Subject: Hand tool for lifting 150 mm wafers

Hello,

Our process lab needs hand tweezers that pick up one silicon wafer by its rim. The operators wear gloves, and the tools they use now scratch wafers and leave metal traces in the baths. We would take about 200 a year.

The wafers are 150 mm across, 0.675 mm thick and weigh 28 g, with the usual rounded edge. On the device side you may touch only the outer 3 mm. On the back you may touch the outer 12 mm. The tool has to lift a wafer from lift pins, from a flat hot plate at up to 125 °C, and from a full cassette with a pitch of 4.76 mm, without touching the wafers above and below.

Operators use it all day. Closing it onto the wafer should take no more than 4 N at the fingers, and holding a wafer level no more than 15 N. Some people squeeze hard, so 30 N must neither crack it nor leave it bent, with or without a wafer in it.

The whole tool gets dipped in deionised water, isopropanol, acetone, and dilute acids and bases. It must shed no metal ions. After a rinse and a blow with nitrogen, no liquid should stay trapped in it.

It should weigh less than 45 g.

Regards,
Process lab

---

**What the wafer asks for**

The wafer weighs only 0.27 N, but it is held at one edge with its centre far out in front. That makes tipping the real load, not weight. The rest is a matter of room: 3 mm of rim on the device side, and a cassette where the two neighbours leave 2 × 4.76 − 0.675 = 8.85 mm between them. Both jaws and the opening must fit in that.

**Spring arms instead of a pivot**

A pivoted pair with a return spring would give any stroke I like, but the pivot and the spring seat hold liquid, and a good small spring is metal. I let the arms themselves bend. Two arms are clamped together at the tail and parted by a slit from there forward.

I could cut both arms as one U-shaped piece, with no joint at all. But the gripping faces look at each other across 2 mm, and no cutter or polishing tool gets in there to shape a raised band. So there are two arms and one screw.

For the material, steel is out because of the baths. PTFE stands every liquid on the list, but at 2.2 g/cm³ against 1.31 the same tool would weigh about 62 g, over the limit of 45. Polypropylene goes soft well before 125 °C. Unfilled PEEK has its glass transition at 143 °C, a flexural modulus of about 3.7 GPa and no more than traces of metal in it. Both arms and the screw are PEEK.

**Getting under the rim and stopping it**

The lower jaw is a wedge, 37 mm wide with a straight front edge. The edge is 0.12 mm thick, between a chin that rises at 8° and a bevel of 15°. The wafer's rounded edge has its outermost point about 0.34 mm above the plate, so the lip gets below it. Behind the bevel a flat land carries the wafer's back.

Two pins stop the rim. They are 3 mm in diameter and 28 mm apart, so a wafer that touches both has its centre on the tool's axis. Pressed-in pins would each add a crevice and could loosen when hot, so I cut them in one piece with the jaw. They rise 3.5 mm above the land, past the 2 mm opening, and the rim can't ride over them. Pins of 5.5 mm would end 11.0 mm above the tool's underside. That is 0.74 mm higher than the back of the next wafer in the cassette, and one that sat proud would touch them.

**Touching only 3 mm on top**

A plain flat upper jaw would bear wherever the arm's angle puts it. Instead the upper jaw has a raised band that follows the rim, with a crest about 0.6 mm wide and 2.2 to 2.8 mm in from the edge. The rest of the jaw stands 0.3 mm higher. The arms tilt as they bend, so the crest is cut at 0.3°, my estimate of the angle between the jaws at a holding pinch.

The jaw is T-shaped. Its two ears end 1 mm inside the rim, so they sink in front of the pins.

The opening at rest is 2 mm. I would like 3 mm for easier entry, but the upper jaw's top would then stand at 11.2 mm above the tool's underside at the rim, and the next wafer's back is at 5.5 + 4.76 = 10.26 mm. With 2 mm, and a nose that slopes down at 9°, the top is at 10.19 mm. The stack at the rim is 1.9 mm of lower jaw, 2 mm of opening and 2.7 mm of upper jaw.

**Making the arms soft enough**

Each arm is 18 wide and 6.5 thick, and bends over 118 mm from the tail clamp. Fingers press about 50 mm from the tips. To reach the wafer the jaws close 2 − 0.675 = 1.3 mm, shared by both arms.

Solid arms are too stiff. A cantilever loaded at 68 mm and measured at 110 mm moves 68² × (3 × 110 − 68) / (6 × 3700 × 400) = 0.14 mm per newton, so closing takes 4.9 N against the 4 N allowed. I cut a window 27 × 11 mm through each arm near the root, where the bending moment is high. That leaves two rails, 3.5 mm wide, with a joint second moment of area of about 140 mm⁴. They alone give 52.5 × 27 / (3700 × 140) × 94.5 = 0.26 mm per newton in each arm, and closing takes less than 2.6 N. The window also lets rinse water through.

Holding comes next. The wafer tips about the front of the land with 0.27 N × 66 mm = 18 N mm. The band holds it down at a mean lever of 6.3 mm, so it needs 2.9 N. With the rails as the hinge, 52.5/94.5 = 0.56 of any further finger force reaches the jaw, so the total is 2.6 + 2.9/0.56 = about 8 N.

For the hard squeeze I ignore the help from the closed jaws: 30 N × 66 mm over a section modulus of 42 mm³ is 47 MPa in the rails, against a yield stress of about 100 MPa and a flexural strength of 165 MPa at room temperature. In fact the jaws meet and take much of that moment. The slit is 2.5 mm high, so even with no wafer the jaws touch before the arms do.

**The tail joint**

One slotted countersunk M5 × 15 PEEK screw, a stock part, holds the tails over a land 32 mm long. It engages 8.5 mm of thread, or 1.7 diameters. Driven dry to 0.4 N m it gives roughly 0.4 / (0.2 × 0.005) = 400 N. A 30 N squeeze asks for at most 30 × 68/16 = 128 N, so the joint stays shut even if heat takes 40% of the preload.

One screw alone would let the arms swivel. Two lugs on the lower land fit the flanks of a groove in the upper arm, with 0.02 mm of play, which is about 0.12 mm each way at the jaws. The lugs stay 1 mm clear of the groove's roof, so only the lands bear. The groove opens into the window at one end and meets a drain hole at the other, so water can be flushed past the lugs and the screw.

**Cutting 200 pairs a year**

A hot mould for PEEK doesn't pay at this number. Both arms are milled from annealed plate: the outer side and outline first, then a second anneal, then the inner side in soft jaws. The anneal lets stress out before the faces that set the opening are cut. Land and pins are cut from one zero, and so are the upper band and tail face. The window corners have a 4 mm radius and the groove's end 3 mm, so ordinary cutters reach them. The lip is polished by hand, since tumbling would spoil it.

**Assembly**

Deburr, polish the lands, wash and dry. Lay the upper arm on the lower with the lugs in the groove and the ears in front of the pins. Drive the screw dry to 0.4 N m. Check the opening, and lift a dummy wafer.

**Check against the brief**

The model doesn't yet have the four changes called for below: it still has straight arms, a screwed tail joint, the long band and the 2.7 mm upper jaw.

- Device side, 3 mm: met as drawn on the round rim once the wafer lies flat on the land, 2.8 mm with the rim on both pins. Only the screw's head places the upper arm lengthwise, so its seat and the cutting tolerances have to be summed against the 0.2 mm left. Missed at the wafer's flat, where the ends of the band reach about 3.1 mm. The band must be shortened, and until then the tool must grip away from the flat.
- Back, 12 mm: met. The land reaches 9.3 mm in and the lip's edge 10.5 mm.
- Cassette: not shown. With the jaws open and the wafer lying on the lower land, the upper jaw is only 0.07 mm below the next wafer, too little for the tolerances of jaws and cassette. It must be made thinner at the rim, then tested in a full cassette. The pins stand just outside that wafer's rim and end at 5.5 + 3.5 = 9.0 mm, which leaves 1.26 mm below its back for lifting the held one off its ledge.
- Lift pins: to be tested, once the lab gives their height. A level tool reaches 5.5 mm below the wafer's back, and the finger further. Hot plate: missed. A loose wafer on a slippery plate slides away from the lip and needs a backstop. The tool must also be tilted steeply to get fingers under it, and they may be over the hot plate. Beyond about 10° to the wafer, the open upper jaw also touches the device side some 8 mm in. At 10°, with the lip down, the underside at the fingers is only 50 × sin 10° − 5.1 × cos 10° = 3.7 mm above the plate. Before release the arms must be cranked upward behind the jaws, so that gloved fingers stay clear of the plate within that angle. The height has to be worked out and tried hot, and it costs some mass and thicker stock. The crank also moves the fingers back toward the windows, so the closing and holding forces have to be checked again.
- 125 °C: met by the material, 18 °C below its glass transition. The screw loses preload in the first hot cycle and must be tightened again.
- Closing, 4 N: met with straight arms, under 2.6 N. Holding, 15 N: met with the same arms, about 8 N.
- 30 N squeeze: met at room temperature, under 50 MPa. To be tested hot.
- Liquids: met for the list given. Concentrated sulphuric and nitric acid attack PEEK, so it stays out of those baths.
- Metal ions: to be tested. No part is metal, but PEEK can hold traces.
- Scratches: to be tested. PEEK is far softer than silicon, but grit caught on the jaws can still mark a wafer.
- No trapped liquid: missed. The clamped seam, the lugs' flanks and the thread can keep a film, and the screw must come out for a full clean. Before release the tails must be welded over the whole land instead, without screw, lugs, groove or drain hole. The weld has to be tried for leaks, for the 2 mm opening and for the band's place on the rim, which has only 3 − 2.8 = 0.2 mm to spare.
- Mass, 45 g: met as modelled, 37 g. The crank's share has to be added.

Two more points stay open. Unfilled PEEK insulates, so the tool won't drain static charge. I have to ask the lab whether that can harm its devices; if so, the bench needs an ioniser. And the lip is thin enough to nick, which costs the whole tool once the tails are welded. How much thicker it can be and still get under the rim has to be tried.

design.py (build123d, millimetres) builds the pieces and their assembly, and ends with product, the parts list, where each made piece names the folder of its shop programs. Its other words: bodies: what moves as one, the first standing still; joints: a tree, each at 0 in the pose drawn; stops: copies that meet at the end of a range; order: each copy with the way it comes from, and how far; show: about six seconds of the product at work; flexes: a piece that bends as the hinge; yearly: how many are made in a year; spec: the ratings, loads, sizes and flows of such a product.

FILE: design.py
"""PEEK wafer clamp tweezers. In both arms x runs from the jaw's tips to the tail; assembled, the tail points to -y."""
from math import degrees, radians, sqrt, tan

from build123d import *


# Handle: two cantilever arms, parted by a slit as far as the lower arm's tail land
LENGTH, WIDTH, ARM_T, SLIT, ROOT_X = 150, 18, 6.5, 2.5, 118
SEAM_Z = ARM_T + SLIT
HEIGHT = SEAM_Z + ARM_T
WINDOW_X, WINDOW_L, WINDOW_W, WINDOW_R = 102.5, 27, 11, 4  # the rails beside the window do most of the bending
TAIL_R, OUTER_R, INNER_R = 3.5, 1.5, 1
ROOT_R = 0.5  # at the foot of the tail land

# Key: two lugs on the tail land fit the flanks of a groove in the upper arm; they stay clear of its roof, so only the lands bear
GROOVE_END, GROOVE_W, GROOVE_H, GROOVE_R = 148, 7, 3, 3  # open to the slit and the window
LUGS, LUG_L, LUG_H, LUG_R = [(121, 0), (141, 0)], 4, 2, 1
LUG_W, KEY_LEAD = GROOVE_W - 0.02, 0.3  # lugs and groove are chamfered
DRAIN_X, DRAIN_D = 145.5, 4.2  # rinse water runs from this hole over the lugs and round the screw to the window

# Jaws: they take a SEMI M1 wafer 150 x 0.675, its rim against both pins, and clear its neighbours in a cassette of pitch 4.76
WAFER_R, WAFER_T, WAFER_X = 75, 0.675, -64.5
JAW_W, JAW_X, FLARE_X, TIP_R, NECK_R, RAMP_R = 37, 12, 27, 2, 3, 8
LAND_X, LAND_Z, OPENING = 16, 5.5, 2  # the flat land that carries the wafer's back, and the gap over it at rest
GRIP_Z = LAND_Z + OPENING
LEAD_ANGLE = 15  # of every slope that the wafer's rim slides over

# Lower jaw: chin and bevel form a wedge, whose straight edge lies on the bench and slides under the wafer's rim
CHIN_X, CHIN_ANGLE, LIP_T = 36, 8, 0.12
LIP_Z = CHIN_X * tan(radians(CHIN_ANGLE)) + LIP_T
RUN_OUT = 2  # the rounds of the sides run out past the lip

# Upper jaw: the arm curves down and widens to two ears with a hollow front
HOLLOW_R, EAR_R, NECK_W = WAFER_R - 9, WAFER_R - 1, 23
NOSE_X, NOSE_ANGLE, NOSE_R, THROAT_X = 44, 9, 120, 23
BAND_R, BAND_W, BAND_ANGLE = WAFER_R - 2.5, 2.8, 24  # a raised band, sloped all round, bears within 3 of the rim
RELIEF, MOUTH = 0.3, 1  # the rest of the jaw stands clear of the wafer, and its front is chamfered
BAND_TILT = 0.3  # the angle between the jaws at a holding pinch, so that the band lies flat on the wafer
EAR_Z, GRIP_X = GRIP_Z + RELIEF, WAFER_X + BAND_R

# Stop pins, in one piece with the lower jaw
PIN_D, PIN_H, PIN_Y, PIN_R = 3, 3.5, 14, 1  # past the opening, but below the next wafer in a cassette
PIN_X = WAFER_X + sqrt((WAFER_R + PIN_D / 2) ** 2 - PIN_Y**2)
PINS = [(PIN_X, -PIN_Y), (PIN_X, PIN_Y)]
PIN_ROOT_R = 0.2  # small enough to lie under the wafer's rounded edge

# Tail screw: a stock PEEK screw, M5 x 0.8 with the slotted 90 degree head of DIN 963
SCREW_X, HEAD_D, SLOT_W, SLOT_ANGLE = 134, 9.2, 1.2, 50
SCREW_D, PITCH, SCREW_L, SCREW_LEAD = 5, 0.8, 15, 0.5  # tightened dry to 0.4 N m
HEAD_H, SLOT_DEPTH, CLEAR_D = 2.5, 1.2, 5.5
SINK_D = SCREW_D + 2 * HEAD_H  # the head ends flush


def round_corners(plan, *radii):
    """One radius for each pair of corners, from the jaw to the tail."""
    for pair in reversed(range(len(radii))):
        fillet(plan.vertices().group_by(Axis.X)[pair], radii[pair])


def lower_outline(run_out=0):
    half = [(-run_out, -JAW_W / 2), (JAW_X, -JAW_W / 2), (FLARE_X, -WIDTH / 2), (LENGTH, -WIDTH / 2)]
    with BuildSketch() as plan:
        Polygon(*half, *[(x, -y) for x, y in reversed(half)], align=None)
        round_corners(plan, TIP_R, TIP_R, NECK_R, TAIL_R)
    return plan.sketch


def upper_outline():
    half = [(JAW_X / 2, -NECK_W / 2), (FLARE_X, -WIDTH / 2), (LENGTH, -WIDTH / 2)]
    with BuildSketch() as plan:
        with Locations(Location((WAFER_X, 0), 180)):
            Circle(EAR_R)
            Circle(HOLLOW_R, mode=Mode.SUBTRACT)
        Rectangle(2 * JAW_X, JAW_W, mode=Mode.INTERSECT)
        Polygon(*half, *[(x, -y) for x, y in reversed(half)], align=None)
        round_corners(plan, TIP_R, TIP_R, NECK_R, NOSE_R, TAIL_R)
    return plan.sketch


def chin_side():
    front = -RUN_OUT - 1
    with BuildSketch() as side:
        Polygon((front, (CHIN_X - front) * tan(radians(CHIN_ANGLE))), (CHIN_X, 0), (LENGTH, 0), (LENGTH, HEIGHT), (front, HEIGHT),
                align=None)
        fillet(side.vertices().sort_by_distance((CHIN_X, 0))[0], RAMP_R)
    return side.sketch


def land_side():
    front, step = -RUN_OUT - 1, ROOT_X - ROOT_R
    with BuildSketch() as side:
        Polygon((front, 0), (LENGTH, 0), (LENGTH, SEAM_Z), (step, SEAM_Z), (step, ARM_T), (FLARE_X, ARM_T), (LAND_X, LAND_Z),
                (front, LAND_Z), align=None)
        fillet(side.vertices().filter_by_position(Axis.X, 0, FLARE_X + 1), RAMP_R)
    return side.sketch


def nose_side():
    with BuildSketch() as side:
        Polygon((-1, 0), (LENGTH, 0), (LENGTH, HEIGHT), (NOSE_X, HEIGHT), (-1, HEIGHT - (NOSE_X + 1) * tan(radians(NOSE_ANGLE))),
                align=None)
        fillet(side.vertices().sort_by_distance((NOSE_X, HEIGHT))[0], NOSE_R)
    return side.sketch


def throat_side():
    with BuildSketch() as side:
        Polygon((-1, EAR_Z), (JAW_X, EAR_Z), (THROAT_X, SEAM_Z), (LENGTH + 1, SEAM_Z), (LENGTH + 1, HEIGHT + 1), (-1, HEIGHT + 1),
                align=None)
        fillet(side.vertices().filter_by_position(Axis.X, 0, THROAT_X + 1), RAMP_R)
    return side.sketch


def window():
    with BuildSketch() as plan:
        with Locations((WINDOW_X, 0)):
            RectangleRounded(WINDOW_L, WINDOW_W, WINDOW_R)
    return plan.sketch


def groove():
    with BuildSketch() as plan:
        with Locations((GROOVE_END, 0)):
            RectangleRounded(GROOVE_END - WINDOW_X, GROOVE_W, GROOVE_R, align=(Align.MAX, Align.CENTER))
    return plan.sketch


def lugs():
    with BuildSketch() as plan:
        with Locations(*LUGS):
            RectangleRounded(LUG_L, LUG_W, LUG_R)
    return plan.sketch


def band(width=BAND_W):
    with BuildSketch() as plan:
        with BuildLine(mode=Mode.PRIVATE):
            middle = CenterArc((WAFER_X, 0), BAND_R, -BAND_ANGLE / 2, BAND_ANGLE)
        SlotArc(middle, width)
    return plan.sketch


def rounded(side, plan, way, radius, to_x=LENGTH + 1):
    """An arm from its side view and plan, its upper (1) or lower (-1) edges rounded as far as to_x."""
    with BuildPart() as arm:
        extrude(Plane.XZ * side, JAW_W, both=True)
        extrude(plan - window(), HEIGHT, mode=Mode.INTERSECT)
        edges = [e for f in arm.faces() if way * f.normal_at().Z > 0.9 for e in f.edges()]
        fillet([e for e in edges if edges.count(e) == 1 and e.center().X < to_x], radius)
    return arm.part


def make_lower_arm():
    with BuildPart() as arm:
        add(rounded(chin_side(), lower_outline(RUN_OUT), -1, OUTER_R))
        add(rounded(land_side(), lower_outline(RUN_OUT), 1, INNER_R, ROOT_X - 1), mode=Mode.INTERSECT)
        extrude(lower_outline(), HEIGHT, mode=Mode.INTERSECT)
        split(bisect_by=Plane((0, 0, LIP_Z)).rotated((0, -LEAD_ANGLE, 0)), keep=Keep.BOTTOM)
        with BuildSketch(Plane.XZ):
            with Locations((ROOT_X, ARM_T)):
                RectangleRounded(SLIT, HEIGHT, ROOT_R, align=(Align.MAX, Align.MIN))
        extrude(amount=WIDTH, both=True, mode=Mode.SUBTRACT)
        extrude(Plane.XY.offset(SEAM_Z) * lugs(), LUG_H)
        chamfer(arm.edges().group_by(Axis.Z)[-1], KEY_LEAD)
        for x, d in (SCREW_X, SCREW_D), (DRAIN_X, DRAIN_D):
            with Locations((x, 0)):
                Hole(d / 2)
        with BuildSketch(Plane.XY.offset(LAND_Z)):
            with Locations(*PINS):
                Circle(PIN_D / 2)
        extrude(amount=PIN_H)
        for z, radius in (LAND_Z, PIN_ROOT_R), (LAND_Z + PIN_H, PIN_R):
            fillet([arm.edges().filter_by(GeomType.CIRCLE).sort_by_distance((x, y, z))[0] for x, y in PINS], radius)
    return arm.part


def make_upper_arm():
    with BuildPart() as arm:
        add(rounded(nose_side(), upper_outline(), 1, OUTER_R))
        extrude(Plane.XZ * throat_side(), JAW_W, both=True, mode=Mode.INTERSECT)
        extrude(Plane.XY.offset(EAR_Z) * band(), RELIEF + 0.02, dir=(0, 0, -1), taper=90 - LEAD_ANGLE)
        split(bisect_by=Plane((GRIP_X, 0, GRIP_Z)).rotated((0, BAND_TILT, 0)))
        with Locations(Location((WAFER_X, 0, EAR_Z), 180)):
            Cone(HOLLOW_R + MOUTH, HOLLOW_R, MOUTH * tan(radians(LEAD_ANGLE)), align=None, mode=Mode.SUBTRACT)
        extrude(Plane.XY.offset(SEAM_Z) * groove(), GROOVE_H, mode=Mode.SUBTRACT)
        chamfer(arm.edges().sort_by_distance((GROOVE_END, 0, SEAM_Z))[0], KEY_LEAD)
        with Locations((SCREW_X, 0, HEIGHT)):
            CounterSinkHole(CLEAR_D / 2, SINK_D / 2, counter_sink_angle=90)
    return arm.part


def make_tail_screw():
    head, shank = HEAD_D / 2, SCREW_D / 2
    with BuildPart() as screw:
        with BuildSketch(Plane.XZ):
            Polygon((0, 0), (0, -SCREW_L), (shank, -SCREW_L), (shank, -HEAD_H), (head, head - shank - HEAD_H), (head, 0), align=None)
        revolve(axis=Axis.Z)
        chamfer(screw.edges().sort_by(Axis.Z)[0], SCREW_LEAD)
        Box(2 * HEAD_D, SLOT_W, 2 * SLOT_DEPTH, mode=Mode.SUBTRACT)
    return screw.part


if __name__ == "__main__":
    assembly = Compound(children=[
        Location((0, 0, 0), -90) * make_lower_arm(),  # Lower arm-1
        Location((0, 0, 0), -90) * make_upper_arm(),  # Upper arm-1
        Location((0, -SCREW_X, HEIGHT), SLOT_ANGLE) * make_tail_screw(),  # Tail screw-1
    ])

ON_WAFER, SHUT = (round(degrees(gap / (ROOT_X - GRIP_X)), 2) for gap in (OPENING - WAFER_T, OPENING))
PEEK = {"material": "PEEK", "finish": "#b8a784 plastic"}
THREAD = {"d": SCREW_D, "pitch": PITCH}

product = {
    "name": "PEEK wafer clamp tweezers",
    "yearly": 200,
    "pieces": {
        "Lower arm": {"folder": "lower_arm", **PEEK,
                      "threads": [{"male": False, **THREAD, "from": [SCREW_X, 0, SEAM_Z], "to": [SCREW_X, 0, 0]}]},
        "Upper arm": {"folder": "upper_arm", **PEEK},
        "Tail screw": {"bought": f"PEEK slotted countersunk screw M{SCREW_D}x{SCREW_L}", **PEEK, "grams": 0.5,
                       "threads": [{"male": True, **THREAD, "from": [0, 0, -SCREW_L], "to": [0, 0, -HEAD_H - 2 * PITCH]}]},
    },
    # The upper arm's tail stays screwed to the lower arm, and only its free length moves
    "bodies": {"lower": ["Lower arm-1", "Tail screw-1"], "upper": ["Upper arm-1"]},
    "joints": [{"name": "squeeze", "type": "hinge", "on": "lower", "moves": "upper", "flexes": "Upper arm-1",
                "at": [0, -ROOT_X, SEAM_Z], "axis": [-1, 0, 0], "range": [0, SHUT]}],
    "stops": [{"joint": "squeeze", "at": SHUT, "between": ["Upper arm-1", "Lower arm-1"]}],
    "order": [
        {"put": ["Lower arm-1"]},
        {"put": ["Upper arm-1"], "from": [0, 0, 1], "travel": 20},
        {"put": ["Tail screw-1"], "from": [0, 0, 1], "travel": 25},
    ],
    "show": [{"move": {"squeeze": angle}, "seconds": 1.5} for angle in (ON_WAFER, 0, SHUT, 0)],
    "spec": {
        "size": [JAW_W, LENGTH, HEIGHT], "grams": 37, "wafer": 2 * WAFER_R, "range_c": [20, 140],
        # The jaws take only the rim of this wafer, whose centre the points give
        "mates": [["Lower arm-1", "wafer 150", [0, -WAFER_X, LAND_Z], [0, 0, 1]],
                  ["Upper arm-1", "wafer 150", [0, -WAFER_X, GRIP_Z], [0, 0, -1]]],
        "contact": "device side within 3 mm of the rim; back side within 10 mm, as with paddle tweezers",
        "wetted": ["Lower arm-1", "Upper arm-1", "Tail screw-1"],
        "meets": ["deionised water", "isopropanol", "acetone", "dilute acids and bases"],
        "loads": [{"joint": "squeeze", "newtons": 30}],  # a firm pinch
    },
}
